**Kick-off: radio-controlled tracked tiller for orchards**

A contractor who tills under fruit trees wants his operators out from under the branches and away from the dust. He has asked for a radio-controlled tracked machine with a rotary tiller at its rear. He will run the fleet himself and pay for its repairs, which his mechanics do with hand tools at the end of the row. The fleet runs on diesel and 12 V.

We plan 300 machines a year.

- **Tilling:** a strip at least 850 mm wide that covers the machine's own track marks, at least 150 mm deep, and 800 m² an hour. The rotor needs 700 N m.
- **Travel:** 600 N m at each track's driving wheel and at least 2 km/h. It must climb 20° ramps and park on them unattended.
- **Size:** at most 1.1 m high, 1.2 m wide, and 3.2 m long with the tiller raised. The trailer takes 1,100 kg.
- **Ground:** 200 mm under the raised tiller, and no more than 50 kPa average pressure under the tracks, to spare the roots.
- **Surroundings:** dust, mud, stones and air up to 35 °C.
- **Safety:** a stop button on the machine, and loss of the radio signal, must each shut off tracks, tiller and engine within a second.
- **Repairs:** worn soil tools are changed in the field.

The selling price is to be about €15,000, so the machine may cost us €9,000 to build.

We are a farm-machinery fabricator with a small foundry. We have no laminating room, and our tumbling drum takes nothing longer than 300 mm.

The designer's answer:

Places are in mm: x forward from the sprocket axis, y left of the middle, z above the ground.

## What soil, slope and lift demand

- **Soil:** at 246 rpm, 700 N m is 18.0 kW. The blade tips run at 223 mm radius, so they push with 700 / 0.223 = 3.1 kN, perhaps all on one end blade.
- **Slope:** 900 kg × 9.81 × sin 20° = 3.0 kN, plus about 0.9 kN of rolling drag.
- **Lift:** about 155 kg of tiller and 30 kg of clinging soil, taken at the rotor 0.69 m from the pivot: 1.25 kN m.

## Decisions

**1. Steel drives the rotor, oil drives the tracks.** A hydraulic rotor motor would be easy to place. At about 75% efficiency, though, it asks 24 kW of a 23.5 kW engine. Belts, gears and a chain lose about a tenth, so they need 20 kW. The tracks need little power while tilling but must steer steplessly by radio, which steering clutches can't do. Each gets an orbital motor. The price decides for one tandem gear pump with proportional valves, not two variable piston pumps.

**2. The engine balances the tiller.** An engine over the rollers would shorten the machine but leave the tiller's weight on the rear rollers. The engine (205 kg) therefore has its crankshaft 0.71 m ahead of the rollers' middle, against the tiller about 1.1 m behind it.

**3. Four rollers a side spare the roots.** They stand 192 apart, so 576 of each 180 wide track carries: 8.83 kN / (2 × 576 × 180) = 43 kPa. Three rollers would give 64 kPa.

**4. The rotor is driven at its middle.** A chain case at one end would stand between the last blade and the trees. The central case leaves a strip of 118 between the inner blades, which a 100 wide share breaks. The rotor cuts 978 wide, 39 beyond each track.

**5. An idler gear makes the blades cut downward.** A pinion straight on the wheel would turn the rotor against the tracks. With 17, 19 and 48 teeth it turns with them, and the soil's reaction pushes the machine on. The ratio is 280/125 × 48/17 × 17/12 = 8.96. The gearbox's output shaft is also the lift axis, so lifting doesn't change the chain's length.

**6. A slipping clutch guards the drive.** It holds 320 N m, which is 320 × 48/17 × 17/12 = 1,280 N m at the rotor.

**7. The lift hides under the deck.** A 50 mm cylinder pushes a bell crank whose long arm pulls the guard up by one link. A 12 mm deck carries both. Two side arms brace the tiller against yaw and roll.

**8. The tub is the frame.** Its 8 mm S355 sides and two 80 × 60 × 5 cross tubes tie the track beams together. The deck is bolted on over shims and comes off to reach belts and valves.

**9. Covers follow our tooling.** We can't laminate, and 300 a year won't pay for injection moulds of this size. The curved bonnet and rear lid are vacuum formed from ASA; saddle and rear box are 2 mm steel. The aerials stand under the plastic.

## Torque needed and given

| Axis | Needs | Gets |
|---|---|---|
| Rotor | 700 N m | 102 N m of engine torque × 8.96 × 0.9 = 820, less what the pump takes |
| Sprocket | 3.9 kN × 0.103 m / 2 = 200 N m on the ramp; 600 asked | 315 cm³ at 175 bar: 877 in theory, about 770 after losses |
| Track brake | 155 N m | 800 N m |
| Lift | 1.25 kN m | at 90 bar, 2.5 raised and 3.7 lowered |

Behind these figures:

- The chain pulls 700 × 12/17 / 0.0613 = 8.1 kN. With the tip force in the middle, each rotor bearing (30210) carries (8.1 + 3.1) / 2 = 5.6 kN. On an end blade, the tip force alone loads the nearer one with about 3.1 × 0.54 / 0.093 = 18 kN, as their load centres are only about 93 apart.
- With 3.1 kN on an end blade, the rotor shaft, 48 mm where it enters the half rotor, sees 3.1 × 0.40 m = 1.24 kN m, or 114 MPa, and 209 when the clutch slips. It is 42CrMo4; fatigue at its cross-bolt holes must still be worked out.
- The sprocket's key presses with 600 / 0.016 = 37.5 kN on about 3.8 × 40 mm, or 250 MPa, so the hub is 42CrMo4 too.
- The track motors' own taper roller bearings carry the sprockets.
- If the clutch slips on a stone at an end blade, a side arm may take 5 kN. Its hitch lug passes under the guard's lip 335 behind the trunnion, 82 high and 15 thick, and sees 5 kN × 0.335 m = 1.7 kN m there, or 100 MPa; the rated torque gives 55. A neck of 33 would see about 600, far above S355's yield, and could break while the rotor is turning. The guard's tube behind the lug is twisted with 5 kN × 0.367 m = 1.8 kN m, at most 150 MPa in shear. None of this counts on the chain case's help.

## Making

- **Plate and sheet:** laser cut and bent. Edges that hands meet are broken; pieces over 300 mm are brushed, as they don't fit the drum.
- **Welded frame:** engine and shelf threads, trunnion holes and lift pin bores are finished after welding, which would pull them out of place.
- **Gearbox and chain case:** sand cast ductile iron, milled. Both halves of each case are alike, so each needs one pattern.
- **Rollers and idlers:** sand cast ductile iron, turned.
- **Gears:** 16MnCr5, hobbed and case-hardened.
- **Blades:** 8 mm 42CrMo4, cut, bent, hardened and bevelled; 12 left and 12 right.
- **Bought:** engine, radiator, alternator, pump, valves, motors, cylinder, clutch, tracks, chain, chain sprockets, bearings, radio receiver and lamps.

## Hoses and cables

- Each track motor's case drain runs to the tank by itself, so no return pressure reaches its shaft seal.
- The pump's hoses are bowed, so that it can slide to tension its belts.
- The starter's current returns by its own lead, not through the frame.
- No cable crosses the lift axis.
- Two relays in series feed valves, clutch and throttle. The stop button opens both; the receiver opens one 0.5 s after losing its signal.

## Assembly

1. Weld and coat the frame; fit rollers, idlers, motors, sprockets and tracks.
2. Build chain case and gearbox round the pivot shaft. Shim the rotor bearings to 0.05 to 0.15 of end play.
3. Lower this drive in; add shoe, jockey pulley, pump, valves, oil tank, engine, belts and radiator.
4. Fit half rotors and guard. Bolt the side arms last, so that they take up the guard's welding scatter.
5. Fit the deck with its lift, then tank, battery, electrics and covers.

**Service:** a blade comes off with two M10 bolts, a half rotor with two M12 bolts once the guard is off. With two screws out, the bonnet tilts forward.

## Check against the brief

| Target | Verdict |
|---|---|
| Strip 850 mm, over the track marks | met: 978 against 900 over the tracks |
| Depth 150 mm | met under the blades: 195. Not assured in the middle strip of 118: the share's point reaches 168, but its wings' ends only 151 when new. A millimetre of wear uses that up, so the lift must reach further down. With a shank 40 shorter the wings' ends would reach only 118 |
| 800 m² an hour | to be tested: 978 at 1 km/h |
| Rotor 700 N m | to be tested: with its losses the drive takes 20 kW of the engine's 23.5, which leaves 3.5 for pump and alternator. The pump takes 0.8 for every 10 bar, so its pressure in tilling must be worked out |
| Track drive 600 N m | met: about 770 |
| 2 km/h | met: 66.7 rpm × 9 × 72 mm = 2.6 km/h |
| 20° ramp, driving and parked | torque (770 for 200 N m) and brakes (800 for 155) met; grip to be tested. Missed at the foot of the ramp: the raised share hangs 208 up and 916 behind the rear rollers, so it touches level ground once the machine tips by 13°. For 20° it must hang 916 × tan 20° = 333 up, so the lift must raise the tiller further, unless the buyer's ramps start gently; we have yet to ask him |
| Height 1.1 m | met: 946 mm at the exhaust |
| Width 1.2 m | met: 1,044 mm at the tail flap |
| Length 3.2 m | met: 2.88 m raised |
| 1,100 kg | to be weighed; planned at about 900, but a first estimate of the pieces comes to about 980 dry |
| 200 mm under the raised tiller | met: 208 at the share |
| 50 kPa | not yet shown: on average 43 at 900 kg, but 46 at 980 dry. It holds up to 1,050 kg, so the filled weight must be worked out |
| 35 °C | to be tested |
| Dust, mud, stones | to be tested: the rotor has cassette seals, but the rollers only their bearings' own, so they need outer seals |
| Stop within a second | signals cut in 0.5 s; run-down to be tested. The engine's will take longer: its flywheel, about 1.2 kg m² at 230 rad/s, would need 550 N m to stop in the other 0.5 s. Unless the buyer, still to be asked, counts cut fuel as shut off, it needs a brake |
| Soil tools changed in the field | met: bolted blades; the welded share comes off with its shoe |
| €9,000 | not costed; gear pump, formed covers and like case halves serve it |

Weak spots that stay open:

- **Chain case:** it shares an end blade's load with the side arms, but how much is to be tested.
- **Cooling:** 0.7 m³/s of air leaves through louvre slots at about 12 m/s. This loss must be set against the fan's curve, and the slots widened if need be.
- **Idlers:** there is no recoil spring, so a stone in the track loads the tension screw. That load must be calculated, or a spring added.
- **Speed:** the blades' backs clear the cut by only a few degrees, so we don't till faster than 1 km/h; the controller must hold that limit.
- **Depth:** the operator sets it by eye; the lift still needs a scale for it.

design.py (build123d, millimetres) builds the pieces and their assembly, and ends with product, the parts list, where each made piece names the folder of its shop programs. Its other words: bodies: what moves as one, the first standing still; joins: how the copies of a body hold; joints: a tree, each at 0 in the pose drawn; stops: copies that meet at the end of a range; loops: pins that close a linkage; couples: gears, screws, belts and cables; rolls: how it runs on the floor; cables: drawn only; order: each copy with the way it comes from, and how far; show: about six seconds of the product at work; along: threaded on before the wire is fixed; digs: goes into the ground; yearly: how many are made in a year; spec: the ratings, loads, sizes and flows of such a product; drives: what moves each axis; tools: tool points with their payload. Part 1 of 6:

FILE: design.py
"""Radio-controlled tracked orchard tiller: a diesel crawler with hydraulic track motors and a centre-drive rotor.

x points forward from the sprockets' axis, y to the left, z up from the ground. Places in the side view are (x, z).
A corner is (x, y) or (x, y, radius); a turned profile is a list of (diameter, z), likewise.
"""
import collections
import functools
import math

from build123d import *


RIGHT, LEFT = SIDES = (-1, 1)
UP = (Align.CENTER, Align.CENTER, Align.MIN)
DOWN = (Align.CENTER, Align.CENTER, Align.MAX)
WELD_GAP = 0.15
PRESS, SLIDE_FIT = 0.012, 0.02  # a k5 bearing seat and an H7 housing bore, over their nominal sizes
END_FLOAT, LEAD_IN = 0.1, 1
EDGE_BREAK, SCREW_HOLE_MAX = 0.3, 26  # cut edges that a hand meets are brushed on both sides, but for holes up to that size
SLIP_IN = 0.3  # a side, for what goes between two welded plates; its bolts draw them in


def polar(centre, radius, angle):
    return (centre[0] + radius * math.cos(math.radians(angle)), centre[1] + radius * math.sin(math.radians(angle)))


def heading(start, end):
    return math.degrees(math.atan2(end[1] - start[1], end[0] - start[0]))


def seen_from(origin, point):
    return (point[0] - origin[0], point[1] - origin[1], *point[2:])


# ---------------------------------------------------------------- running gear
TRACK_Y, TRACK_W, TRACK_LINKS = 360, 180, 39  # rubber track 180 x 72 x 39
TRACK_CARCASS, TRACK_CORD, LUG_H, LUG_L, LUG_GAP = 20, 13, 14, 54, 28
WINDOW_L, WINDOW_W, HORN_H, HORN_T = 46, 23, 22, 10
SPROCKET_AT, IDLER_AT = (0, 228), (1058, 228)
END_WHEEL_D, ROLLER_D, WHEEL_W = 180, 160, 110
ROLLER_X, ROLLER_PITCH, ROLLERS = 183, 192, 4
ROLLER_Z = ROLLER_D / 2 + TRACK_CARCASS + LUG_H
ROLLERS_AT = [(ROLLER_X + k * ROLLER_PITCH, ROLLER_Z) for k in range(ROLLERS)]
WHEEL_RIM, WHEEL_DISH, WHEEL_WAIST, WAIST_W, WHEEL_BORE = 13, 19, 40, 48, 41
WHEEL_BEARING, WHEEL_PRESS = (20, 47, 14), 0.02  # 6204-2RS in an N7 seat
WHEEL_SEAT_Z = WHEEL_W / 2 - WHEEL_DISH - WHEEL_BEARING[2]
AXLE_COLLAR_D, AXLE_THREAD, AXLE_THREAD_L, AXLE_FLATS, AXLE_FLAT_L = 25, 12, 24, 17, 11
SPROCKET_TEETH, SPROCKET_T, TOOTH_TIP_R, TOOTH_ROOT_W, TOOTH_TIP_W = 9, 20, 109, 38, 20
HUB_D, HUB_L, HUB_FLANGE_D, HUB_FLANGE_T, HUB_PILOT_D, HUB_PCD, HUB_SCREWS = 60, 66, 120, 12, 60, 92, 6
HUB_Y = TRACK_Y + SPROCKET_T / 2 + 2 - HUB_L
MOTOR_PILOT_D, MOTOR_PCD, MOTOR_SHAFT_D = 82.5, 106.4, 32  # SAE A flange with four bolts
MOTOR_D, MOTOR_L, MOTOR_FLANGE, MOTOR_PORTS, BRAKE_L, BRAKE_PORT = 108, 212, 104, (145, 175), 70, 200
DRAIN_PORT_X, DRAIN_THREAD, ELBOW_PROUD = 30, (13.157, 1.337, 14), 2  # the case drain, G 1/4 in the motor's end cover: diameter, pitch, depth
MOTOR_SLEEVE = (120, 120, 5)  # boxes the motor's plate to the tub's side
END_WASHER = (45, 11, 6)
BEAM_GAP, BEAM_T, BEAM_TOP, BEAM_BOTTOM, BEAM_EAR_R, BEAM_NOSE_R = 134, 8, 270, 120, 20, 32
BEAM_INNER_Y, BEAM_OUTER_Y = TRACK_Y - BEAM_GAP / 2, TRACK_Y + BEAM_GAP / 2
MOTOR_Y, AXLE_L = BEAM_INNER_Y - BEAM_T, BEAM_GAP - 2 * SLIP_IN
BEAM_CAP_X, BEAM_CAP_T = (135, 780), 6
SLACKEN, TAKE_UP = 50, 25  # the idler's travel back and forward from its place in a new track
THRUST_X, THRUST_T, THRUST_H, YOKE_PAD = 826, 12, 60, (72, 48, 12)
YOKE_T, YOKE_R, YOKE_H, YOKE_DEPTH, YOKE_TIP, YOKE_W = 10, 20, 60, 110, 14, BEAM_GAP - 1
SPANNER_WINDOW, SPANNER_WINDOW_Z = (19, 68), 224
SKIRT_T, SKIRT_Y = 3, TRACK_Y + TRACK_W / 2
SKIRT = [(8, 278, 48), (1042, 278, 66), (1042, 168, 38), (945, 132, 4), (720, 222, 900), (330, 268, 2), (330, 260, 2), (640, 215, 800),
         (852, 120, 2), (120, 120, 12), (8, 178, 46)]
SKIRT_SCREWS = [(190, 205), (560, 165), (790, 242), (940, 222)]

# ---------------------------------------------------------------- tub
TUB_Y, TUB_T, TUB_TOP, TUB_REAR = 250, 8, 592, -125
TUB_IN = TUB_Y - TUB_T
FLOOR_T, FLOOR_R, FLOOR_Z = 5, 8, 165
FLOOR = [(-116, 203), (-78, FLOOR_Z - FLOOR_T / 2), (1222, FLOOR_Z - FLOOR_T / 2), (1540, 298)]  # middle of the plate
TUB_BELLY = [(TUB_REAR, 200, 10), (-82, 154, 15), (1224, 154, 15), (1550, 293, 8)]
TUB_BROW = [(1550, 470, 15), (1480, 470, 15), (1465, 378, 20), (1320, 378, 40), (1200, 520, 40)]
HOOP_X, HOOP_TUBE, HOOP_WALL, HOOP_R, HOOP_FOOT, HOOP_TOP, HOOP_BOLTS = (800, 1100), 25, 2, 75, 598, 838, (615, 660)
HOOP_EAR, HOOP_EAR_TOP, HOOP_ACCESS_D, PAD = (-25, 90), 705, 14, (100, 25, 14.5)
CROSS_X, CROSS_TUBE = (290, 600), (80, 60, 5)
CROSS_Z = BEAM_TOP - CROSS_TUBE[1] / 2
BULKHEAD_X, BULKHEAD_T, FLYWHEEL_NOTCH = (930, 1204), 8, (92, 100, 25)
RAIL_X, RAIL_Y, RAIL, BEARER_X, DRAIN_CORNER = (915, 1400), (-150, 5), (60, 20), 1332, 15
SHELF_X, SHELF_Y, SHELF_T = (200, 690), (-TUB_IN + 6, 135), 8
SHELF_Z = BEAM_TOP + SHELF_T
DECK_X, DECK_T, DECK_R, DECK_Z = (-120, 620), 12, 26, 618  # it carries the lift
DECK_FLANGE_END, DECK_FLANGE_Z, DECK_SCREWS, DECK_SLOT_END = 550, 538, [(x, 558) for x in (-90, 0, 245, 470)], 110
DECK_SHIM = (24, 30, 2)  # shims of 0.5 to 4 fill the gap that bending and welding leave at each bolt
STANDOFF_D, STANDOFF_PILOT, STANDOFF_THREAD_L = 20, (12, 3), 16

# ---------------------------------------------------------------- engine and hydraulics
CRANK_AT, ENGINE_RPM = (1180, 470), 2200
ENGINE_FEET_X, ENGINE_FOOT_T, FLYWHEEL_D, FLYWHEEL_Y = (-200, 180), 20, 420, (58, 128)
BELT_5V, BELT_A, GROOVE_ANGLE, GROOVE_CLEAR = (15.2, 13, 1.3), (13, 8, 3.3), 38, 3  # width in the groove, height, pitch line under the top
SMALL_PULLEY, CLUTCH_PULLEY, ALTERNATOR_PULLEY = 125, 280, 90  # pitch diameters
PUMP_BELTS_Y, TILLER_BELTS_Y, ALTERNATOR_BELT_Y, PULLEY_END_Y = (141, 158.5), (183, 200.5, 218), 92, 228  # a belt passes between the pulleys and the tub's side
PULLEY_WEB, PULLEY_HOLLOW_D, PULLEY_PILOT_D, PULLEY_PCD = 14, 84, 30, 58
PUMP_AT, PUMP_Y, PUMP_BRACKET_T, PUMP_HOLES, PUMP_PILOT_D, PUMP_SLIDE = (822, 300), 108, 10, (71.4, 96.2), 36.5, 40  # group 2 flange
PUMP_SHAFT_D, PUMP_PULLEY_W, PUMP_PORTS_Y, PUMP_L = 22, 45, (-20, 60), 188
JOCKEY_AT, JOCKEY_D, JOCKEY_W = (342, 407), 120, 56  # a flat pulley that lifts the slack run of the tiller belts
JOCKEY_PIVOT_AT, JOCKEY_NUT_AT, JOCKEY_ARM_Y, JOCKEY_T, JOCKEY_NUT = (595, 495), (378, 495), 149, 12, (28, 24)
JOCKEY_PLAY = 0.8  # under collar and circlip, so that an arm of plate at its thickest still swings
SILENCER_X, SILENCER_Z, SILENCER_D, EXHAUST_D, LAGGING_T = (-510, -260), 190, 100, 44, 12  # from the crankshaft
ALTERNATOR_AT, ALTERNATOR_Y, ALTERNATOR_EARS = (900, 700), 72, [polar((0, 0), 80, angle) for angle in (60, 240)]  # clamp and pivot
ALTERNATOR_SLOT, ALTERNATOR_BRACKET_T = 30, 8
RADIATOR_X, RADIATOR_T, RADIATOR_Z, RADIATOR_W, RADIATOR_SCREWS_Z, FAN_D = 1515, 70, (325, 740), 430, (402, 450), 350
CORE_T, HEADER_H, SHROUD_L, RADIATOR_PAD = 60, 30, 18, (9, 28, 3)
FAN_Z, COOLANT_X, COOLANT_Y, COOLANT_Z = sum(RADIATOR_Z) / 2, (1342, 1445), -185, (RADIATOR_Z[0] + 18, RADIATOR_Z[1] - 18)
AIR_BAFFLE = [(258, 308, 10), (258, 505, 10), (244, 520, 10), (244, 752, 40), (0, 768, 900)]  # the left half of the wall that keeps hot air behind the radiator
AIR_BAFFLE_SCREWS = [(s * 195, z) for s in SIDES for z in (RADIATOR_Z[0] + HEADER_H / 2, RADIATOR_Z[1] - HEADER_H / 2)]
COOLER_Y, COOLER_Z = -224, (490, 530)
VALVE_AT, VALVE_BLOCK, VALVE_SCREWS = (450, 42), (150, 130, 84), (110, 152)
TANK_L, TANK_W, TANK_T, TANK_R, TANK_FOOT, TANK_SCREWS = 390, 185, 2, 3, 35, (434, 56)
OIL_AT, OIL_H, OIL_NECK_X, OIL_SPIGOT_D, OIL_SPIGOTS = (445, -143), 310, -95, 22, [(1, -70, 204)]  # end, across, height
SUCTION_D, SUCTION_SPIGOTS = 32, [(1, -64, 32)]  # 48 l/min run at 1 m/s in its hose
DRAIN_D, DRAIN_SPIGOTS = 10, [(-1, y, 286) for y in (50, 74)]  # the track motors' leak oil comes in above the oil level
TANK_BOSS, TANK_BOSS_PILOT_D, TANK_BOSSES = (28, 12), 24, [(-1, -64, 24), (1, -30, 256)]  # drain and sight glass
BAFFLE_L, BAFFLE_Z, BAFFLE_TAB = 300, 120, 40
FILTER_AT, FILTER_D, FILTER_Z, FILTER_FLANGE_T = (822, -200), 76, (390, 565), 8
FILTER_SCREWS = [(FILTER_AT[0] + s * 50, 440) for s in SIDES]
FUEL_AT, FUEL_H, FUEL_SPIGOT_D, FUEL_SPIGOTS = (508, 0), 198, 8, [(-1, -60, 24), (-1, -60, 150)]
NECK_D, NECK_PITCH, NECK_BORE, NECK_H, NECK_THREAD_L, CAP_D, CAP_H = 60, 2, 50, 45, 16, 78, 24  # the filler lid stays 5 clear of the saddle
SPIGOT_L, SPIGOT_COLLAR = 30, 4
STACK_AT, STACK_D, STACK_WALL, STACK_Z, STACK_MITRE = (865, 175), 50, 2, (735, 930), 32
STACK_FLANGE_T, STACK_SCREWS, OUTLET_FLANGE_T, JACKET = 6, [(-42, 0), (42, 0)], 12, (62, 115)

# ---------------------------------------------------------------- tiller drive
PIVOT_AT, ROTOR_AT = (-83, 385), (-764, 490)
MODULE, PINION_TEETH, IDLER_TEETH, WHEEL_TEETH, GEAR_W, BACKLASH = 4, 17, 19, 48, 32, 0.2  # with the idler gear the rotor turns as engine and tracks do, and cuts down
IDLER_GEAR_X = MODULE * (WHEEL_TEETH + IDLER_TEETH) / 2
GEAR_CENTRES, GEARBOX_LEAN, GEARBOX_Y = IDLER_GEAR_X + MODULE * (IDLER_TEETH + PINION_TEETH) / 2, 18, 107
IDLER_GEAR_AT, INPUT_AT = (polar(PIVOT_AT, x, GEARBOX_LEAN) for x in (IDLER_GEAR_X, GEAR_CENTRES))
CAST_WALL, CAST_STOCK, CAST_DRAFT, CAST_FILLET = 7, 3, 3, 4
INPUT_BEARING, PIVOT_BEARING, ROTOR_BEARING = (30, 62, 16), (40, 80, 18), (50, 90, 21.75)  # NJ 206, 6208, 30210
ROTOR_SHIM, ROTOR_END_PLAY = (70, 90, 1), 0.1  # a pack of DIN 988 rings behind each cup, chosen at assembly for 0.05 to 0.15 of end play
INPUT_SEAL, PIVOT_SEAL, ROTOR_SEAL = (30, 47, 7), (45, 62, 8), (50, 72, 14)
GEARBOX_ROOM, GEARBOX_DEPTH, GEARBOX_H, GEARBOX_HUBS, GEARBOX_LUG_H = (106, 46), 22, 49, (104, 84, 84), 14
GEARBOX_PILLARS = [polar(centre, r, s * angle) for centre, r, angle in (((0, 0), 144, 45), ((GEAR_CENTRES, 0), 68, 28)) for s in SIDES]
GEARBOX_BOLTS = [polar((0, 0), 126, s * 135) for s in SIDES]
GEARBOX_DOWELS, GEARBOX_PLUGS = [polar((0, 0), 122, s * 112) for s in SIDES], [polar((0, 0), 79, angle) for angle in (180, 90)]  # oil level and breather
FITTED_HOLE = 12.2  # the mounting bolts set the gearbox on the trunnions' axis
BOSS_D, DOWEL, PLUG_D, PLUG_H, PLUG_BOSS_D = 28, (8, 20), 16, 36, 32
WALL_Y, WALL_T = GEARBOX_Y + GEARBOX_H, 12
BELT_GUARD_T, BELT_GUARD_SCREWS_Z, WALL_REAR = 3, (328, 470), -118
CLUTCH_Y, CLUTCH_SHAFT_D, CLUTCH_HUB_L, CLUTCH_STOP = WALL_Y + WALL_T + 2, 25, 52, polar((0, 0), 76, -60)
CHAIN_PITCH, CHAIN_ROLLER, CHAIN_IN, CHAIN_W, CHAIN_H, CHAIN_LINKS, CHAIN_TEETH = 31.75, 19.05, 19.6, 41, 26, 58, (12, 17)  # 20B-1
CASE_L, CASE_LEAN = math.dist(PIVOT_AT, ROTOR_AT), heading(PIVOT_AT, ROTOR_AT)
CASE_ROOM, CASE_DEPTH, CASE_SEAT_Z, CASE_FLANGE, CASE_FLANGE_T = (81, 106), 25, 26, 19, 10
CASE_HUBS, CASE_HUB_H, CASE_PILLAR_H, ROTOR_SEAT_Z = (104, 116), (54, 86), 36, 46
CASE_TAPER = math.degrees(math.asin((CASE_ROOM[1] - CASE_ROOM[0]) / CASE_L))
HUB_NOSE, CUP_D, CUP_T, CUP_GAP = (90, 12), 100, 6, 1  # the dirt cup runs over the hub's nose as a labyrinth
LEAF_STATION, LEAF_SPAN, LEAF_W, LEAF_T, LEAF_R, LEAF_SLOPE, LEAF_FREE = 100, 480, 40, 1.5, 500, 8.5, 30  # free, its bow is 30 degrees deeper: 65 N, and 1% of chain wear
LEAF_NOTCH = (4, 14, 6)  # width, length and depth in each joint face
SHOE_T, SHOE_R, SHOE_X, SHOE_Y = 4, 8, (-320, 10), (104, 146)  # from the rotor: back along the case's lower edge, and out from it
SHARE_TIP, SHARE_LEAN, SHARE, SHARE_SWEEP, SHANK_T = (-64, 276), -55, (75, 100, 8), 48, 15  # at full depth its wings' ends cut 151 deep, at a rake of 22 degrees
PIVOT_SHAFT_Y = (-CASE_SEAT_Z - PIVOT_BEARING[2], GEARBOX_Y + GEARBOX_DEPTH + PIVOT_BEARING[2])
ROTOR_SHAFT_HALF, ROTOR_END_D, CROSS_BOLTS_Y = 235, 48, (165, 215)
KEYS = {22: (6, 6, 3.5, 32), 25: (8, 7, 4, 45), 32: (10, 8, 5, 50)}  # DIN 6885: width, height, depth in the shaft, length
SPLINES, PIVOT_SPLINE, ROTOR_SPLINE, SPLINE_PLAY = 8, (36, 40, 7, 6), (56, 62, 10, 10), 0.06  # ISO 14: minor and major diameter, width; the groove beside each flank
CIRCLIPS = {20: (1.2, 19, 1.3, 4), 25: (1.2, 23.9, 1.3, 4.4)}  # DIN 471: thickness, groove, its width, lugs


def along_case(station, beyond):
    """The two places at that station of the chain case which lie so far outside its wall."""
    half = CASE_ROOM[0] + (CASE_ROOM[1] - CASE_ROOM[0]) * station / CASE_L + CAST_WALL + beyond
    return [(station, s * half) for s in SIDES]


CASE_BOLTS = [place for station in (0, 135, 265, 520) for place in along_case(station, 10.5)]
CASE_BOLTS += [polar((CASE_L, 0), CASE_ROOM[1] + CAST_WALL + 10.5, s * 42) for s in SIDES] + [polar((0, 0), CASE_ROOM[0] + CAST_WALL + 10.5, s * 140) for s in SIDES]
CASE_PILLARS = [place for station in (395, 645) for place in along_case(station, 10.5)]
CASE_DOWELS = [(-CASE_ROOM[0] - CAST_WALL - 9, 0), (CASE_L + CASE_ROOM[1] + CAST_WALL + 9, 0)]
CASE_PLUGS = [(CASE_L - 130, 0), (200, 58)]  # oil level with the blades on the ground, and breather, whose boss lies high in the left half

# ---------------------------------------------------------------- rotor and guard
ROTOR_TUBE, ROTOR_TUBE_Y, DISCS_Y, DISC_D, DISC_T = (70, 12), (CASE_HUB_H[1] + 2, 434), (125, 269, 413), 196, 10
DISC_TURNS, BLADES_A_DISC = {RIGHT: (260, 245, 275), LEFT: (305, 290, 320)}, 4  # the blades strike in turn, 15 degrees apart
BLADE_T, BLADE_EDGE_CENTRE, BLADE_EDGE_R, BLADE_BACK_CENTRE, BLADE_BACK_R, BLADE_SWEEP = 8, (134, 43), 57, (134, 35), 95, 110  # a hook that cuts with its hollow edge, point first
BLADE_BEND_AT, BLADE_SKEW = 23, 40  # the bend starts so far round the edge, and lies askew so that the wing's back clears the cut
BLADE_BEND_R, BLADE_BEND, BLADE_WING, BLADE_HOLES = 30, 65, 45, [(59, 27), (60, 56)]
BEVEL_ANGLE, BEVEL_LAND = 25, 1.5
GUARD_AT, GUARD_R, GUARD_T, GUARD_Y, GUARD_ARC, GUARD_LEAD = (-760, 445), 350, 3, 520, (4, 130), 26
GUARD_END_Y, GUARD_END_T, GUARD_NOTCH, RIB_T, RIB_Y = 508, 4, 22, 8, CASE_PILLAR_H + SLIP_IN
GUARD_TUBE_AT, GUARD_TUBE = (-450, 480), (40, 5)
HINGE_D, HINGE_L, HINGE_PIN, HINGE_Y = 16, 80, 9, 400
HINGE_AT, HINGE_GAP, HINGE_CLEAR = polar(GUARD_AT, GUARD_R - GUARD_T / 2, GUARD_ARC[1]), 3, 14
FLAP_ARC_END, FLAP_FLAT, FLAP_FLANGE, FLAP_Y, FLAP_R, FLAP_SWING, GUARD_HEEL = 149, 185, 26, 522, 4, 95, 160
SKID_R, SKID_TURN, SKID_L, FLANGE_RUN = 24, 55, 26, 14  # the flap's edge is curled back to ride on the soil

# ---------------------------------------------------------------- lift
LIFT_RANGE, ROCK_AT, KNEE_AT, ARM_TIP_AT, LUG_AT = 40, (20, 660), (-140, 700), (-235, 850), (-405, 622)
ROD_EYE_AT, CYLINDER_AT = (-41, 545), (404, 545)
CYLINDER_BORE, CYLINDER_ROD, CYLINDER_TUBE, CYLINDER_CLOSED, CYLINDER_STROKE, CYLINDER_PORTS = 50, 30, 60, 325, 120, (55, 211)  # the ends of its stroke are the lift's stops
PIN_D, CYLINDER_PIN_D, PIN_HEAD, PIN_CLEAR, PIN_PLAY, FORK_GAP, FORK_T = 20, 25, 4, 0.1, 0.8, 32, 10
BUSH_D, BUSH_L, BUSH_FLANGE = 25, 12, (32, 3)
LINK_T, LINK_W, LINK_COLLAR, EYE_R, LINK_L = 25, 40, (44, 56), 25, math.dist(ARM_TIP_AT, LUG_AT)
ROCK_HUB_D, ROCK_HUB_L, LIFT_CHEEK_Y, LIFT_CHEEK_T = 45, 56, 32, 8
HITCH_AT, ARM_T, ARM_PLAY = (-322, 430), 12, 1  # the play on each side takes up what welding leaves in the guard's width
TRUNNION_CLEAR, HITCH_SLOT = 0.6, 6  # the arms brace the tiller against yaw and roll, and are bolted last
HITCH_T, HITCH_LEAN = 15, heading(HITCH_AT, PIVOT_AT)
HITCH_SCREW_AT = polar(HITCH_AT, 140, HITCH_LEAN)  # a second screw, from inside, keeps each arm from turning on its lug
ARM_Y = TUB_Y + BUSH_FLANGE[1] + ARM_PLAY
LOWER_ARM = [(-25, 350, 45), (-25, 432, 45), (-165, 478, 120), (-338, 476, 25), (-362, 420, 30), (-297, 356, 60), (-164, 276, 15)]

# ---------------------------------------------------------------- covers
BONNET_Y, BONNET_X, SKIN, GLUE, COVER_DRAFT = 288, 618, 3.7, 0.15, 1.2
NOSE_AT, NOSE_LEAN, NOSE_R, NOSE_CORNER_R, CHEEK_FRONT_Y, CHIN_Z = (1679, 706), 8.5, 775, 70, 222, 282
CHEEK = [(BONNET_X, 596), (1010, 580, 500), (1195, 435, 340), (1291, 261, 8), (1560, CHIN_Z, 300), (1720, CHIN_Z), (1720, 526), (1545, 568, 25),
         (1519, 603, 18), (1589, 717, 3), (1480, 757, 700), (1150, 807, 2000), (BONNET_X, 797)]
BEZEL_H, BEZEL_RUN, BEZEL_EDGE_R = 5.5, 2, 20
BEZEL = [(790, 645, 25), (1010, 606, 420), (1240, 470, 450), (1378, 292, 12), (1520, 376, 20), (1498, 508, 30), (1240, 674, 700), (1000, 737, 900), (745, 732, 14)]
VENT_R = 6.5
VENTS = [[(806, 659), (886, 649), (853, 720), (771, 722)], [(922, 639), (1027, 605), (992, 705), (893, 718)],
         [(1076, 583), (1235, 497), (1199, 659), (1043, 700)], [(1294, 439), (1386, 306), (1508, 383), (1486, 492), (1258, 636)]]
LOUVRE = [(775, 625, 25), (1000, 586, 400), (1225, 456, 430), (1372, 274, 10), (1500, 350, 15), (1530, 515, 30), (1250, 696, 700), (1005, 752, 800), (715, 750, 12)]
PANEL_T, SLAT_PITCH, SLAT_GAP, SLAT_LEAN = 2, 26, 10, 108
BONNET_LOCK_AT, BONNET_PIVOT_AT = BONNET_SCREWS = [(838, 684), (1412, 356)]  # with the rear screws out the bonnet tilts forward
STAY_FOOT_AT, STAY_HEAD_AT, STAY_CLOSED, STAY_STROKE, STAY_TUBE, STAY_ROD, STAY_EYE, STAY_BOSS_L = (1195, 375), (1228, 665), 285, 200, 18, 8, (22, 10), 11
# collars that a screw clamps and a plate or an eye turns on: bore, journal and its length, flange and its thickness
COLLARS = {"bonnet": (8.5, 12, PANEL_T + 0.4, 22, 2), "stay": (8.5, 12, STAY_EYE[1] + 0.3, 18, 2), "jockey": (16.5, 25 - PIN_CLEAR, JOCKEY_T + JOCKEY_PLAY, 44, 5)}
COLLAR_PLAY = 0.2
TOP_AT, TOP_LEAN, TOP_FOOT = (BONNET_X, 784), 4.2, -60
# the bonnet top's sections, which stand on a line at TOP_FOOT: place along it, lean, height, corner radius, crown radius
TOP_ROWS = [(-30, 0, 118, 42, 1900), (110, 0, 138, 42, 1900), (250, 0, 151, 43, 1900), (390, 0, 160, 44, 1900), (520, 0, 167, 46, 1800), (640, 1, 170, 48, 1650),
            (740, 3, 170, 51, 1480), (810, 8, 168, 54, 1300), (855, 17, 168, 57, 1140), (880, 30, 172, 61, 1000), (890, 46, 177, 64, 890), (893, 63, 179, 66, 815), (894, 80, 182, 66, 771)]
STACK_HOLE_D, STACK_SLOT = 110, 44  # leaves air between the stack's jacket and the plastic, and lets the bonnet tilt
GRILLE_Z, GRILLE_SLOTS, GRILLE_SLOT_W, GRILLE_BAR_H, GRILLE_BARS_Z = (-428, -6), (17, 9), 20, 62, (-428, -226)  # up the nose from its brow
GRILLE_BACK, GRILLE_WINDOW_X = -108, -76  # behind the nose's tip
LAMP = [(1592, 712, 4), (1524, 603, 14), (1548, 572, 22), (1720, 531), (1720, 699)]
LENS = [(1612, 690, 8), (1558, 606, 12), (1574, 584, 12), (1720, 552), (1720, 684)]
LAMP_INNER_Y, LAMP_DEPTH = 130, 36
LAMP_DOMES, DOME_H = [(-52, -100, 44), (-32, -52, 34)], 4  # round the nose's corner, up from its brow, diameter
SADDLE_X, SADDLE_Y, SADDLE_SHOULDER, SADDLE_RIDGE, SADDLE_RADII = (394, 614), 303, 824, 872, (55, 1500)
SADDLE_FOOT, SADDLE_SCREWS, FILLER_HOLE_D = [(SADDLE_X[0], 446, 4), (538, 468, 4), (538, 597, 72), (SADDLE_X[1], 597)], [(425, 505), (505, 505)], 96
FILLER_LID_D, FILLER_LID_H, FILLER_KNOB = 176, 14, (34, 10)
BOX_X, BOX_Y, BOX_R, BOX_SCREWS = (-130, 390), 275, 16, [(-60, 526), (330, 526)]
BOX_FOOT = [(BOX_X[0] - 1, 483), (-116, 483), (150, 508, 400), (BOX_X[1], 440, 4)]
BOX_ARCH_AT, BOX_ARCH_R, BAND_W, BAND_T, BOX_WALL_TOP = (190, 808), 1250, 27, 3, 768
BOX_ARM_SLOT, BOX_CASE_NOTCH = (80, 746), (370, 508)
LID_RIM_Z, LID_RISE, LID_EDGE_R, LID_CORNER_R, LID_PANEL_X, LID_PANEL_Y = 748, 34, 30, 36, (-98, 348), 190
LID_PANEL_AT, LID_PANEL_R = (160, 860), 1900
LID_SCREWS, LID_HOLE_D, LID_NUT = [(30, 759), (330, 759)], 7, (19, 1.5, 10, 7)  # the lid comes off for battery, fuse, board and oil cap
LEDGE, LID_GRIP, LID_GRIP_Y = (400, 12, 3), (80, 22), 115  # the lid lies on two ledges, and fingers reach under its rim through two notches
REFLECTOR_AT, REFLECTOR = (228, 732), (50, 14)

# ---------------------------------------------------------------- electrics
BATTERY_AT, BATTERY, STRAP_W, STRAP_T, STRAP_FOOT = (225, 132), (242, 175, 175), 30, 2, 32  # case LB2
BATTERY_STOP = (150, 8, 8)
CONTROL_AT, CONTROL, CONTROL_WALL, CONTROL_LID_H, CONTROL_EARS = (50, -145), (230, 160, 84), 3, 10, (254, 150)
BOARD, BOARD_X, BOARD_Z, BOARD_HOLES, HEADER_X = (160, 136, 1.6), -17, 11, (150, 126), 52
GLANDS = [(16 * k - 56, 52 + 20 * (k % 2)) for k in range(8)]  # across and up the front wall
RECEIVER_AT, FUSE_AT, FAN_FUSE_AT, EARTH_AT, GROMMET_AT, GROMMET_D = (325, -5), (10, 195), (10, 140), (382, 48), (384, 88), 46
AERIAL_H = 52
STOP_AT, RESET_AT = (-30, 722), (50, 722)  # on the left wall, clear of tiller and lift arm
ISOLATOR_AT, SWITCH_HOLE_D = (195, 700), 22.3  # across and up the rear wall


# ================================================================ shapes that many pieces share

def edges_through(corners, closed=True):
    """Lines from corner to corner, joined by tangent arcs where a corner has a radius."""
    points, count, ends = [Vector(*c[:2]) for c in corners], len(corners), []
    for k, corner in enumerate(corners):
        here = points[k]
        if len(corner) < 3 or not corner[2] or not closed and k in (0, count - 1):
            ends.append((here, None, here))
            continue
        back, on = (points[k - 1] - here).normalized(), (points[(k + 1) % count] - here).normalized()
        half = math.radians(back.get_angle(on)) / 2
        reach = corner[2] / math.tan(half)
        ends.append((here + back * reach, here + (back + on).normalized() * (corner[2] / math.sin(half) - corner[2]), here + on * reach))
    edges = []
    for k, (start, middle, end) in enumerate(ends):
        if middle is not None:
            edges.append(Edge.make_three_point_arc(start, middle, end))
        if closed or k < count - 1:
            following = ends[(k + 1) % count][0]
            assert (following - end).dot(points[(k + 1) % count] - points[k]) > 0, f"the radii at {corners[k]} don't fit"
            edges.append(Edge.make_line(end, following))
    return edges


def face_of(edges):
    face = Face(Wire(edges))
    return face if face.normal_at().Z > 0 else -face


def outline(corners):
    return face_of(edges_through(corners))


def shifted(corners, by, closed=True):
    """The corners moved to the right of their run: outward, if they go counter-clockwise."""
    points, moved = [Vector(*c[:2]) for c in corners], []
    for k, corner in enumerate(corners):
        before = (points[k] - points[k - 1]).normalized() if closed or k else None
        after = (points[(k + 1) % len(points)] - points[k]).normalized() if closed or k < len(points) - 1 else before
        before = after if before is None else before
        normal = Vector(before.Y + after.Y, -before.X - after.X).normalized()
        point = points[k] + normal * (by / normal.dot(Vector(after.Y, -after.X)))
        radius = corner[2] + math.copysign(1, before.cross(after).Z) * by if len(corner) > 2 else 0
        moved.append((point.X, point.Y, radius))
    return moved


def bent_section(middle, thickness):
    """The section of a bent sheet, from the corners and radii of its middle line."""
    return outline(shifted(middle, thickness / 2, False) + shifted(middle, -thickness / 2, False)[::-1])


def edges_broken(blank, thickness):
    """A sheet piece with the edges of its outline and cut-outs broken; its two skins are the faces that are wider than it is thick."""
    with BuildPart() as piece:
        add(blank)
        skins = [face for face in piece.faces() if 2 * face.area > thickness * sum(edge.length for edge in face.edges())]
        rims = [edge for edge, count in collections.Counter(edge for face in skins for edge in face.edges()).items() if count == 1]
        chamfer([edge for edge in rims if not edge.is_closed or edge.length > math.pi * SCREW_HOLE_MAX], EDGE_BREAK)
    return piece.part


def wrap(wheels):
    """Arcs and runs of a band that goes counter-clockwise round wheels (x, y, radius); one of negative radius presses on its back."""
    normals = [heading(a, b) - math.degrees(math.acos((a[2] - b[2]) / math.dist(a[:2], b[:2]))) for a, b in zip(wheels, wheels[1:] + wheels[:1])]
    edges = []
    for k, wheel in enumerate(wheels):
        start, following = normals[k - 1], wheels[(k + 1) % len(wheels)]
        sweep_angle = (normals[k] - start) % math.copysign(360, wheel[2])
        edges.append(Edge.make_three_point_arc(*(polar(wheel, wheel[2], start + sweep_angle * f) for f in (0, 0.5, 1))))
        edges.append(Edge.make_line(polar(wheel, wheel[2], normals[k]), polar(following, following[2], normals[k])))
    return edges


def hull(*wheels):
    return face_of(wrap(list(wheels)))


def holes(places, diameter):
    with Locations(*[place[:2] for place in places]):
        Circle(diameter / 2, mode=Mode.SUBTRACT)


def block(xs, ys, zs, radius=0, about=Axis.Z):
    """A box between those limits, with its edges along one axis rounded."""
    xs, ys, zs = sorted(xs), sorted(ys), sorted(zs)
    box = Solid.make_box(xs[1] - xs[0], ys[1] - ys[0], zs[1] - zs[0], Plane((xs[0], ys[0], zs[0])))
    return box.fillet(radius, box.edges().filter_by(about)) if radius else box


def rod(diameter, start, end):
    start, end = Vector(start), Vector(end)
    return Solid.make_cylinder(diameter / 2, (end - start).length, Plane(start, z_dir=end - start))


def across(face, y0, y1):
    """A face of the side view, drawn out from y0 to y1."""
    return Solid.extrude(Plane.XZ.offset(-y0) * face, (0, y1 - y0, 0))


def turned(outside, inside=()):
    """A round piece about z, from its outside and its bore, both listed from the low end up."""
    bore = list(inside) or [(0, outside[0][1]), (0, outside[-1][1])]
    with BuildPart() as piece:
        with BuildSketch(Plane.XZ):
            add(outline([(d / 2, *rest) for d, *rest in [*outside, *bore[::-1]]]))
        revolve(axis=Axis.Z)
    return piece.part


def stepped(steps, lead=0.5):
    """A shaft's profile from its steps (diameter, from, to), with a lead-in on each outside corner."""
    profile = []
    for k, (d, start, end) in enumerate(steps):
        low = min(lead, (d - steps[k - 1][0]) / 4) if k else lead
        high = min(lead, (d - steps[k + 1][0]) / 4) if k < len(steps) - 1 else lead
        profile += [(d - 2 * low, start), (d, start + low)] if low > 0.2 else [(d, start)]
        profile += [(d, end - high), (d - 2 * high, end)] if high > 0.2 else [(d, end)]
    return profile


def bored(steps, lead=0.5):
    """A bore's profile from its steps (diameter, from, to), with a lead-in at each mouth."""
    return [(-d, z) for d, z in stepped([(-d, start, end) for d, start, end in steps], lead)]


def both_ends(half):
    return [(d, -z, *radius) for d, z, *radius in half[::-1]] + half


def grooved(profile, diameter, face, way=1):
    """The profile with a DIN 471 groove that begins at face and runs toward way."""
    low, high = sorted((face, face + way * CIRCLIPS[diameter][2]))
    full = next(d for d, z in profile if z > high)
    groove = [(full, low), (CIRCLIPS[diameter][1], low), (CIRCLIPS[diameter][1], high), (full, high)]
    return [p for p in profile if p[1] < low] + groove + [p for p in profile if p[1] > high]


def tapped_hole(size, depth, end, way=-1):
    """A blind hole on the axis, from the face at end: the thread, then the tap drill and its point."""
    core = size - PITCH[size]
    drilled = depth + 3 * PITCH[size]
    profile = [(size, 0), (size, depth), (core, depth), (core, drilled), (0, drilled + 0.3 * core), (0, 0)]
    return Solid.revolve(Plane.XZ * outline([(d / 2, end + way * z) for d, z in profile]), 360, Axis.Z)


def key_seat(diameter, z):
    """The pocket for a parallel key on the +x side of a shaft along z."""
    width, height, depth, length = KEYS[diameter]
    with BuildPart() as seat:
        with BuildSketch(Plane((diameter / 2 - depth, 0, z), x_dir=(0, 0, 1), z_dir=(1, 0, 0))):
            SlotOverall(length, width)
        extrude(amount=height)
    return seat.part


def keyway_top(diameter):
    return diameter / 2 - KEYS[diameter][2] + KEYS[diameter][1] + 0.3


def keyway(diameter, low, high):
    """The keyway on the +x side of a hub's bore."""
    return block((0, keyway_top(diameter)), (-KEYS[diameter][0] / 2, KEYS[diameter][0] / 2), (low, high))


def spline_floor(spline):
    """A splined shaft's core is an octagon that just clears the hub's bore."""
    return round((spline[0] / 2 - 0.15) * math.cos(math.pi / SPLINES), 1)


def spline_grooves(spline, low, high):
    """What is milled from both flanks of each spline of a shaft along z."""
    with BuildPart() as grooves:
        for k in range(SPLINES):
            with BuildSketch(Plane((0, 0, (low + high) / 2), x_dir=(0, 0, 1), z_dir=polar((0, 0), 1, 360 * k / SPLINES)).offset(spline_floor(spline))):
                with GridLocations(0, spline[2] + spline[3], 1, 2):
                    SlotCenterToCenter(high - low, spline[3])
            extrude(amount=spline[1] / 2 - spline_floor(spline))
    return grooves.part


def spline_corners(spline):
    """The broach for a splined hub."""
    half, tip = (spline[2] + SPLINE_PLAY) / 2, spline[1] / 2 + SPLINE_PLAY
    tooth = [(half / math.tan(math.pi / SPLINES), -half), (tip, -half, 0.5), (tip, half, 0.5)]
    return [(*leaned((0, 0), 360 * k / SPLINES, corner), *corner[2:]) for k in range(SPLINES) for corner in tooth]


def collar_profiles(bore, journal_d, length, flange_d, flange_t):
    return stepped([(journal_d, 0, length), (flange_d, length, length + flange_t)], 0.3), [(bore, 0), (bore, length + flange_t)]


def make_collar(*sizes):
    return turned(*collar_profiles(*sizes))


def gear_outline(teeth):
    """A hobbed spur gear of 20 degrees, with a tooth on +x."""
    pitch_r, angle, nose = MODULE * teeth / 2, math.radians(20), 0.2 * MODULE
    base_r, tip_r, depth = pitch_r * math.cos(angle), pitch_r + MODULE, 1.25 * MODULE - nose
    beside = math.pi * MODULE / 4 + BACKLASH / 2 - depth * math.tan(angle) - nose / math.cos(angle)
    involute = lambda a: math.tan(a) - a
    flank = []  # radius and half the tooth's angle: first the fillet that the hob's nose leaves, then the involute
    for turn in map(math.radians, (0, 25, 45, 58, 66)):
        x, y = depth * math.tan(turn) + nose * math.sin(turn), pitch_r - depth - nose * math.cos(turn)
        flank.append((math.hypot(x, y), math.pi / teeth - math.atan2(x, y) + (depth * math.tan(turn) - beside) / pitch_r))
    for r in (tip_r - MODULE * share for share in (1.3, 0.9, 0.45, 0)):
        flank.append((r, (math.pi * MODULE / 2 - BACKLASH) / (2 * pitch_r) + involute(angle) - involute(math.acos(base_r / r))))
    edges = []
    for k in range(teeth):
        middle = 360 * k / teeth
        rising, falling = ([polar((0, 0), r, middle + s * math.degrees(half)) for r, half in flank[::-s]] for s in (-1, 1))
        edges += [Edge.make_spline([Vector(p) for p in rising]), Edge.make_three_point_arc(rising[-1], polar((0, 0), tip_r, middle), falling[0]),
                  Edge.make_spline([Vector(p) for p in falling]),
                  Edge.make_three_point_arc(falling[-1], polar((0, 0), flank[0][0], middle + 180 / teeth), polar((0, 0), flank[0][0], middle + 360 / teeth - math.degrees(flank[0][1])))]
    return face_of(edges)


def pulley_rim(pitch_d, belt, low, high, grooves):
    """The outside of a V-belt pulley with grooves at those places."""
    width, height, top = belt
    outer, depth = pitch_d + 2 * top, height + GROOVE_CLEAR
    floor = width / 2 - depth * math.tan(math.radians(GROOVE_ANGLE / 2))
    vees = [p for z in grooves for p in ((outer, z - width / 2), (outer - 2 * depth, z - floor), (outer - 2 * depth, z + floor), (outer, z + width / 2))]
    return [(outer - 1, low), (outer, low + 0.5), *vees, (outer, high - 0.5), (outer - 1, high)]


# ================================================================ standard parts

PITCH = {3: 0.5, 4: 0.7, 5: 0.8, 6: 1, 8: 1.25, 10: 1.5, 12: 1.75, 14: 2, 16: 2, 20: 2.5}
CLEARANCE = {3: 3.4, 4: 4.5, 5: 5.5, 6: 6.6, 8: 9, 10: 11, 12: 13.5, 14: 15.5, 16: 17.5, 20: 21}
HEXAGONS = {6: (10, 4, 5.2, 7), 8: (13, 5.3, 6.8, 9.2), 10: (16, 6.4, 8.4, 11.4), 12: (18, 7.5, 10.8, 14.4), 14: (21, 8.8, 12.8, 17),
            16: (24, 10, 14.8, 19.6), 20: (30, 12.5, 18, 24)}  # across flats; height of head, nut, lock nut
WASHERS = {8: (8.4, 16, 1.6), 10: (10.5, 20, 2), 12: (13, 24, 2.5), 14: (15, 28, 2.5), 20: (21, 37, 3)}
CAP_HEADS = {4: (7, 3), 5: (8.5, 4), 6: (10, 5), 8: (13, 6), 10: (16, 8), 12: (18, 10)}  # head, key


def hexagon(flats, height):
    corner = 0.062 * flats
    with BuildPart() as piece:
        with BuildSketch():
            RegularPolygon(flats / 2, 6, major_radius=False)
        extrude(amount=height)
        add(turned([(flats - 0.1, 0), (1.16 * flats, corner), (1.16 * flats, height - corner), (flats - 0.1, height)]), mode=Mode.INTERSECT)
    return piece.part


def shank(size, length):
    return turned([(size - 1.2, -length), (size, 0.6 - length), (size, 0)])


def make_bolt(size, length):
    with BuildPart() as bolt:
        add(hexagon(*HEXAGONS[size][:2]))
        add(shank(size, length))
    return bolt.part


def socket_screw(head, size, length, key):
    with BuildPart() as screw:
        add(turned(head))
        add(shank(size, length))
        with BuildSketch(Plane.XY.offset(head[-1][1])):
            RegularPolygon(key / 2, 6, major_radius=False)
        extrude(amount=-0.55 * head[-1][1], mode=Mode.SUBTRACT)
    return screw.part


def make_cap_screw(size, length):
    head, key = CAP_HEADS[size]
    return socket_screw([(head, 0), (head, 0.9 * size), (head - 0.18 * size, size)], size, length, key)


def make_button_screw(size, length):
    return socket_screw([(d * size, z * size) for d, z in ((1.75, 0), (1.75, 0.09), (1.58, 0.22), (1.25, 0.4), (0.8, 0.55))], size, length, size / 2 + 1)


def make_nut(size, locking=False):
    flats, _, height, lock_height = HEXAGONS[size]
    with BuildPart() as nut:
        add(hexagon(flats, height))
        if locking:
            add(turned([(0.94 * flats, height), (0.8 * flats, lock_height)]))
        Cylinder(size / 2, lock_height, align=UP, mode=Mode.SUBTRACT)
    return nut.part


def make_sleeve(bore, outside, height):
    return turned([(outside, 0), (outside, height)], [(bore, 0), (bore, height)])


def make_inner_ring(bore, outside, width):
    return turned(stepped([(bore + 0.32 * (outside - bore), 0, width)], 0.3), bored([(bore, 0, width)], 0.5))


def make_outer_ring(bore, outside, width):
    """The outer ring with its balls and seals, which lie a little deep."""
    inner, ring = bore + 0.32 * (outside - bore) + 0.1, outside - 0.3 * (outside - bore)
    return turned(stepped([(outside, 0, width)], 0.3), [(ring, 0), (ring, 0.3), (inner, 0.3), (inner, width - 0.3), (ring, width - 0.3), (ring, width)])


# taper roller bearing 30210
TAPER_BORE = 50  # bore
TAPER_OD = 90  # outside diameter
TAPER_T = 21.75  # width in all, back to back
TAPER_B = 20  # width of the inner ring
TAPER_CW = 17  # width of the outer ring
TAPER_RI = 1.5  # inner ring: corner radius at the back, smallest
TAPER_RO = 1.5  # outer ring: corner radius at the back, smallest
TAPER_ROLLER = 9.4  # roller diameter, middle
TAPER_N = 20  # rollers
TAPER_ANGLE = 15.996  # outer raceway from the axis
TAPER_LEAN = 14.12  # roller axis from the shaft's axis
TAPER_APEX = -127.99  # height where the cones meet
TAPER_S = 143.474  # from there to the roller's middle


def make_taper_outer_ring():
    slope = math.tan(math.radians(TAPER_ANGLE))
    with BuildPart() as ring:
        Cylinder(TAPER_OD / 2, TAPER_CW, align=(Align.CENTER, Align.CENTER, Align.MIN))
        fillet(ring.edges().filter_by(GeomType.CIRCLE).sort_by(Axis.Z)[0], TAPER_RO)
        Cone(0.04 - TAPER_APEX * slope, 0.04 + (TAPER_CW - TAPER_APEX) * slope, TAPER_CW, align=(Align.CENTER, Align.CENTER, Align.MIN), mode=Mode.SUBTRACT)
    return ring.part

def make_taper_inner_ring():
    half = math.radians(TAPER_ANGLE - TAPER_LEAN)  # the roller's own taper
    slope = math.tan(math.radians(TAPER_LEAN) - half)
    long = 0.68 * TAPER_B
    low, high = TAPER_T - 0.87 * TAPER_B, TAPER_T - 0.19 * TAPER_B  # the raceway lies between two ribs
    r_low, r_high = (low - TAPER_APEX) * slope + 0.05, (high - TAPER_APEX) * slope + 0.05
    cage = (TAPER_BORE + TAPER_OD) / 4 + 0.2 * TAPER_ROLLER
    flare = 0.41 * TAPER_B * math.tan(math.radians(TAPER_LEAN))
    with BuildPart() as ring:
        with Locations((0, 0, (low + high) / 2)):
            Cone(cage - flare, cage + flare, 0.82 * TAPER_B)
            Cone(cage - flare - 0.12 * TAPER_ROLLER, cage + flare - 0.12 * TAPER_ROLLER, 0.82 * TAPER_B, mode=Mode.SUBTRACT)
        with Locations(*[Rot(0, 0, 360 * k / TAPER_N) * Pos(0, 0, TAPER_APEX) * Rot(0, TAPER_LEAN, 0) * Pos(0, 0, TAPER_S) for k in range(TAPER_N)]):
            Cone((TAPER_S - long / 2) * math.tan(half), (TAPER_S + long / 2) * math.tan(half), long)
        with BuildSketch(Plane.XZ):
            Polygon((TAPER_BORE / 2, TAPER_T - TAPER_B), (r_low + 0.12 * TAPER_ROLLER, TAPER_T - TAPER_B), (r_low + 0.12 * TAPER_ROLLER, low), (r_low, low), (r_high, high),
                    (r_high + 0.35 * TAPER_ROLLER, high), (r_high + 0.35 * TAPER_ROLLER, TAPER_T), (TAPER_BORE / 2, TAPER_T), align=None)
        revolve(axis=Axis.Z)
        fillet(ring.edges().filter_by(GeomType.CIRCLE).group_by(Axis.Z)[-1].sort_by(SortBy.RADIUS)[0], TAPER_RI)
    return ring.part


def make_shim_pack(bore, outside, thickness):
    return make_sleeve(bore, outside - 0.2, thickness)  # the rim is d12


def make_circlip(diameter):
    thickness, groove, _, lug = CIRCLIPS[diameter]
    with BuildPart() as clip:
        with BuildSketch():
            with Locations((0, 0.13 * lug)):
                Circle(groove / 2 + 0.52 * lug)
            with Locations((0, -groove / 2 - lug / 2 + 1)):
                Rectangle(3 * lug, lug + 2)
            Circle(groove / 2 + lug, mode=Mode.INTERSECT)
            Circle(groove / 2, mode=Mode.SUBTRACT)
            Rectangle(0.9 * lug, groove, align=(Align.CENTER, Align.MAX), mode=Mode.SUBTRACT)
        extrude(amount=thickness)
    return clip.part


def make_key(diameter):
    return key_seat(diameter, 0)


def make_seal(shaft, outside, width):
    """A lip seal: its air side on z = 0, the lip toward the oil."""
    lip = [(shaft + 3.5, 0), (shaft + 3.3, 0.3 * width), (shaft, 0.72 * width), (shaft + 3.7, 0.95 * width), (shaft + 5.5, 0.9 * width), (shaft + 5, 0.3 * width),
           (outside - 4.5, 0.3 * width), (outside - 4.5, width)]
    return turned(stepped([(outside, 0, width)], 0.6), lip)


SEAL_SLEEVE_T = 1.5


def make_cassette_seal(shaft, outside, width):
    """Three dirt lips and an oil lip, which run on the seal's own sleeve; the air side is on z = 0."""
    track = shaft + 2 * SEAL_SLEEVE_T
    lips = [corner for z in (3.5, 6.5, 9.5, 12.5) for corner in ((track + 6, z - 1), (track, z), (track + 6, z + 1))]
    return turned(stepped([(outside, 0, width)], 0.6), [(outside - 4, 0), (outside - 4, 2.5), *lips, (track + 6, width)])


def make_seal_sleeve(shaft, outside, width):
    track = shaft + 2 * SEAL_SLEEVE_T
    return turned([(outside - 5, 0), (outside - 5, SEAL_SLEEVE_T), (track, SEAL_SLEEVE_T), (track, width)], bored([(shaft, 0, width)]))


def make_sealing_cap(outside, width):
    return turned(stepped([(outside, 0, width)], 0.6), [(0, 0), (0, 2), (outside - 4.5, 2), (outside - 4.5, width)])


def make_plug():
    with BuildPart() as plug:
        add(socket_screw([(21, 0), (21, 2.5), (20, 3)], PLUG_D, 12, 8))
        with BuildSketch(Plane.XY.offset(3)):
            RegularPolygon(4, 6, major_radius=False)
        extrude(amount=-7.5, mode=Mode.SUBTRACT)
    return plug.part


def make_breather():
    with BuildPart() as breather:
        add(hexagon(21, 7))
        add(turned([(PLUG_D - 1.2, -10), (PLUG_D, -9.4), (PLUG_D, 7), (12, 7), (12, 10), (18, 10), (18, 16), (14, 18)]))
    return breather.part


def make_sight_glass():
    with BuildPart() as glass:
        add(hexagon(21, 7))
        add(shank(PLUG_D, 10))
        add(rod(13, (0, 0, 5), (0, 0, 7)), mode=Mode.SUBTRACT)
    return glass.part


ELBOW_BODY, ELBOW_H, ELBOW_THREAD_L, ELBOW_TAIL_Z, ELBOW_TAIL_L, ELBOW_BARBS, ELBOW_BORE = 14, 15.4, 11, 8.4, 19, 4, 7.5


def make_hose_elbow():
    """R 1/4 thread below z = 0, and a barbed tail toward +x."""
    step = ELBOW_TAIL_L / (ELBOW_BARBS + 1)
    barbs = [corner for k in range(1, ELBOW_BARBS + 1) for corner in ((DRAIN_D, k * step), (DRAIN_D + 1.2, k * step))]
    with BuildPart() as elbow:
        Box(ELBOW_BODY, ELBOW_BODY, ELBOW_H, align=UP)
        chamfer(elbow.edges().filter_by(Axis.Z), 0.1 * ELBOW_BODY)
        add(shank(DRAIN_THREAD[0], ELBOW_THREAD_L))
        add(Pos(ELBOW_BODY / 2, 0, ELBOW_TAIL_Z) * Rot(0, 90, 0) * turned([(DRAIN_D, 0), *barbs, (DRAIN_D, ELBOW_TAIL_L)]))
        add(rod(ELBOW_BORE + 0.5, (0, 0, -ELBOW_THREAD_L), (0, 0, ELBOW_TAIL_Z + ELBOW_BORE / 2 + 0.5)), mode=Mode.SUBTRACT)
        add(rod(ELBOW_BORE, (0, 0, ELBOW_TAIL_Z), (ELBOW_BODY / 2 + ELBOW_TAIL_L, 0, ELBOW_TAIL_Z)), mode=Mode.SUBTRACT)
    return elbow.part


def make_dowel():
    return turned(stepped([(DOWEL[0], 0, DOWEL[1])], 0.8))


def make_belt(belt, *pulleys):
    """A V-belt round pulleys (place, pitch diameter) of the side view."""
    width, height, top = belt
    low = width / 2 - height * math.tan(math.radians(GROOVE_ANGLE / 2))
    band = lambda out, z: Pos(0, 0, z) * hull(*[(*at, diameter / 2 + out) for at, diameter in pulleys])
    with BuildPart() as piece:
        extrude(band(top, -width / 2), amount=width)
        loft([band(top, -width / 2), band(top - height, -low), band(top - height, low), band(top, width / 2)], ruled=True, mode=Mode.SUBTRACT)
    return piece.part


# ================================================================ running gear

def track_wheels(beyond):
    """The circles that the track goes round, so far outside its inner face."""
    return [(*SPROCKET_AT, END_WHEEL_D / 2 + beyond), (*ROLLERS_AT[0], ROLLER_D / 2 + beyond), (*ROLLERS_AT[-1], ROLLER_D / 2 + beyond), (*IDLER_AT, END_WHEEL_D / 2 + beyond)]


def track_links(phase):
    """A frame at each link on the cord line, x along the track and y inward; phase 0 is a window, 0.5 a core."""
    edges, frames = wrap(track_wheels(TRACK_CORD)), []
    pitch = sum(edge.length for edge in edges) / TRACK_LINKS
    for k in range(TRACK_LINKS):
        run = (k + phase) * pitch
        for edge in edges:
            if run <= edge.length:
                way = edge.tangent_at(run / edge.length)
                frames.append(Location(edge.position_at(run / edge.length), math.degrees(math.atan2(way.Y, way.X))))
                break
            run -= edge.length
    return frames


def make_track():
    cores, tread = track_links(0.5), TRACK_CORD - TRACK_CARCASS - LUG_H
    with BuildPart() as track:
        with BuildSketch():
            add(hull(*track_wheels(TRACK_CARCASS)))
            add(hull(*track_wheels(0)), mode=Mode.SUBTRACT)
        extrude(amount=TRACK_W / 2, both=True)
        with BuildSketch(mode=Mode.PRIVATE) as lugs:
            with Locations(*cores):
                add(outline([(-LUG_L / 2, tread - 2), (LUG_L / 2, tread - 2), (LUG_L / 2 + 3, 0), (-LUG_L / 2 - 3, 0)]))
            add(hull(*track_wheels(TRACK_CARCASS + LUG_H)), mode=Mode.INTERSECT)
        with BuildSketch(mode=Mode.PRIVATE) as horns:
            with Locations(*cores):
                add(outline([(-13, 5), (13, 5), (7, TRACK_CORD + HORN_H), (-7, TRACK_CORD + HORN_H)]))
        for s in SIDES:
            extrude(Pos(0, 0, s * LUG_GAP / 2) * lugs.sketch, amount=(TRACK_W - LUG_GAP) / 2, dir=(0, 0, s))
            extrude(Pos(0, 0, s * (WINDOW_W / 2 + 0.5)) * horns.sketch, amount=HORN_T, dir=(0, 0, s))
        with BuildSketch():  # the sprocket's teeth reach through between the steel cores
            with Locations(*track_links(0)):
                Rectangle(WINDOW_L, 44)
        extrude(amount=WINDOW_W / 2, both=True, mode=Mode.SUBTRACT)
    return track.part


def wheel_profiles(diameter):
    """A double-flanged wheel that straddles the track's horns: outside and bore, from its middle out."""
    end, seat = WHEEL_W / 2, WHEEL_BEARING[1] - WHEEL_PRESS
    dish, floor = diameter - 2 * WHEEL_RIM, end - WHEEL_DISH
    outside = [(diameter - 2 * WHEEL_WAIST, WAIST_W / 2), (diameter, WAIST_W / 2), (diameter, end - 2), (diameter - 4, end)]
    inside = [(WHEEL_BORE, WHEEL_SEAT_Z), (seat, WHEEL_SEAT_Z), (seat, floor - 0.5), (seat + 1, floor), (dish - 10, floor, CAST_FILLET), (dish, end)]
    return outside, inside


def make_wheel(diameter):
    return turned(*map(both_ends, wheel_profiles(diameter)))


AXLE_CLIP_Z = WHEEL_SEAT_Z + WHEEL_BEARING[2]
AXLE = both_ends(grooved([(AXLE_COLLAR_D, WHEEL_SEAT_Z), (20 + PRESS, WHEEL_SEAT_Z), (20 + PRESS, AXLE_CLIP_Z + 4), (19.9, AXLE_CLIP_Z + 4.5),
                          (19.9, AXLE_L / 2 - 0.5), (18.9, AXLE_L / 2)], 20, AXLE_CLIP_Z))


def make_axle():
    with BuildPart() as axle:
        add(turned(AXLE))
        for s in SIDES:
            add(tapped_hole(AXLE_THREAD, AXLE_THREAD_L, s * AXLE_L / 2, -s), mode=Mode.SUBTRACT)
    return axle.part


def make_idler_axle():
    with BuildPart() as axle:
        add(make_axle())
        for s in SIDES:
            for end in SIDES:
                add(block((-12, 12), (s * AXLE_FLATS / 2, s * 12), (end * (BEAM_GAP / 2 - AXLE_FLAT_L), end * BEAM_GAP)), mode=Mode.SUBTRACT)
    return axle.part


HUB_HOLES = [polar((0, 0), HUB_PCD / 2, 30 + 360 * k / HUB_SCREWS) for k in range(HUB_SCREWS)]
HUB_FACE = HUB_L - SPROCKET_T - 2
HUB = stepped([(HUB_D, 0, HUB_FACE - HUB_FLANGE_T), (HUB_FLANGE_D, HUB_FACE - HUB_FLANGE_T, HUB_FACE), (HUB_PILOT_D, HUB_FACE, HUB_L)], 1)
HUB_BORE = bored([(MOTOR_SHAFT_D, 0, HUB_L)], 1)


def make_sprocket():
    root_r = END_WHEEL_D / 2
    with BuildPart() as sprocket:
        with BuildSketch() as plate:
            Circle(root_r)
            with PolarLocations(0, SPROCKET_TEETH):
                add(outline([(root_r - 6, -TOOTH_ROOT_W / 2 - 2), (TOOTH_TIP_R, -TOOTH_TIP_W / 2, 6), (TOOTH_TIP_R, TOOTH_TIP_W / 2, 6), (root_r - 6, TOOTH_ROOT_W / 2 + 2)]))
            fillet(plate.vertices().filter_by(lambda v: abs(math.hypot(v.X, v.Y) - root_r) < 0.01 and abs(v.Y) > 0.01), 4)
            Circle(HUB_PILOT_D / 2 + 0.15, mode=Mode.SUBTRACT)
            holes(HUB_HOLES, CLEARANCE[10])
        extrude(amount=SPROCKET_T)
    return sprocket.part


def make_sprocket_hub():
    with BuildPart() as hub:
        add(turned(HUB, HUB_BORE))
        add(keyway(MOTOR_SHAFT_D, 0, HUB_L), mode=Mode.SUBTRACT)
        with Locations(*HUB_HOLES):
            Cylinder(10 / 2, HUB_L, align=UP, mode=Mode.SUBTRACT)
    return hub.part


def make_end_washer():
    with BuildPart() as washer:
        with BuildSketch():
            Circle(END_WASHER[0] / 2)
            Circle(END_WASHER[1] / 2, mode=Mode.SUBTRACT)
        extrude(amount=END_WASHER[2])
    return washer.part


MOTOR_HOLES = [polar((0, 0), MOTOR_PCD / 2, 45 + 90 * k) for k in range(4)]
MOTOR_SHAFT_END = HUB_Y - MOTOR_Y + HUB_L - 3
MOTOR_KEY_Z = HUB_Y - MOTOR_Y + 32
PORT_L = 22
DRAIN_PORT = [(DRAIN_PORT_X, 0, depth - MOTOR_L) for depth in (0, DRAIN_THREAD[2])]


def journal(diameter, depth, play=0):
    """The end of a bought unit's shaft that runs inside it, below z = 0, with the collar that locates it."""
    return turned([(diameter + 10 + play, -depth - play / 2), (diameter + 10 + play, 10 - depth + play / 2), (diameter + play, 10 - depth + play / 2), (diameter + play, 12)])


def make_track_motor():
    with BuildPart() as motor:
        with BuildSketch():
            RectangleRounded(MOTOR_FLANGE, MOTOR_FLANGE, 14)
            holes(MOTOR_HOLES, 12)
        extrude(amount=-18)
        Cylinder(MOTOR_PILOT_D / 2, 6, align=UP)
        add(turned([(MOTOR_D - 8, -MOTOR_L), (MOTOR_D, 4 - MOTOR_L), (MOTOR_D, -BRAKE_L - 6), (MOTOR_D - 8, -BRAKE_L - 6), (MOTOR_D - 8, -BRAKE_L)]))
        add(turned(stepped([(MOTOR_FLANGE - 2, -BRAKE_L, -18)])))  # springs close the brake unless its port has pressure
        add(block((30, 58), (-24, 24), (-MOTOR_L + 4, -MOTOR_PORTS[0] + 18)))
        for port in MOTOR_PORTS:
            add(rod(24, (58, 0, -port), (58 + PORT_L, 0, -port)))
        add(rod(14, (58, 0, -BRAKE_PORT), (58 + PORT_L, 0, -BRAKE_PORT)))
        add(rod(DRAIN_THREAD[0], *DRAIN_PORT), mode=Mode.SUBTRACT)
        add(journal(40, 70, 0.1), mode=Mode.SUBTRACT)
    return motor.part
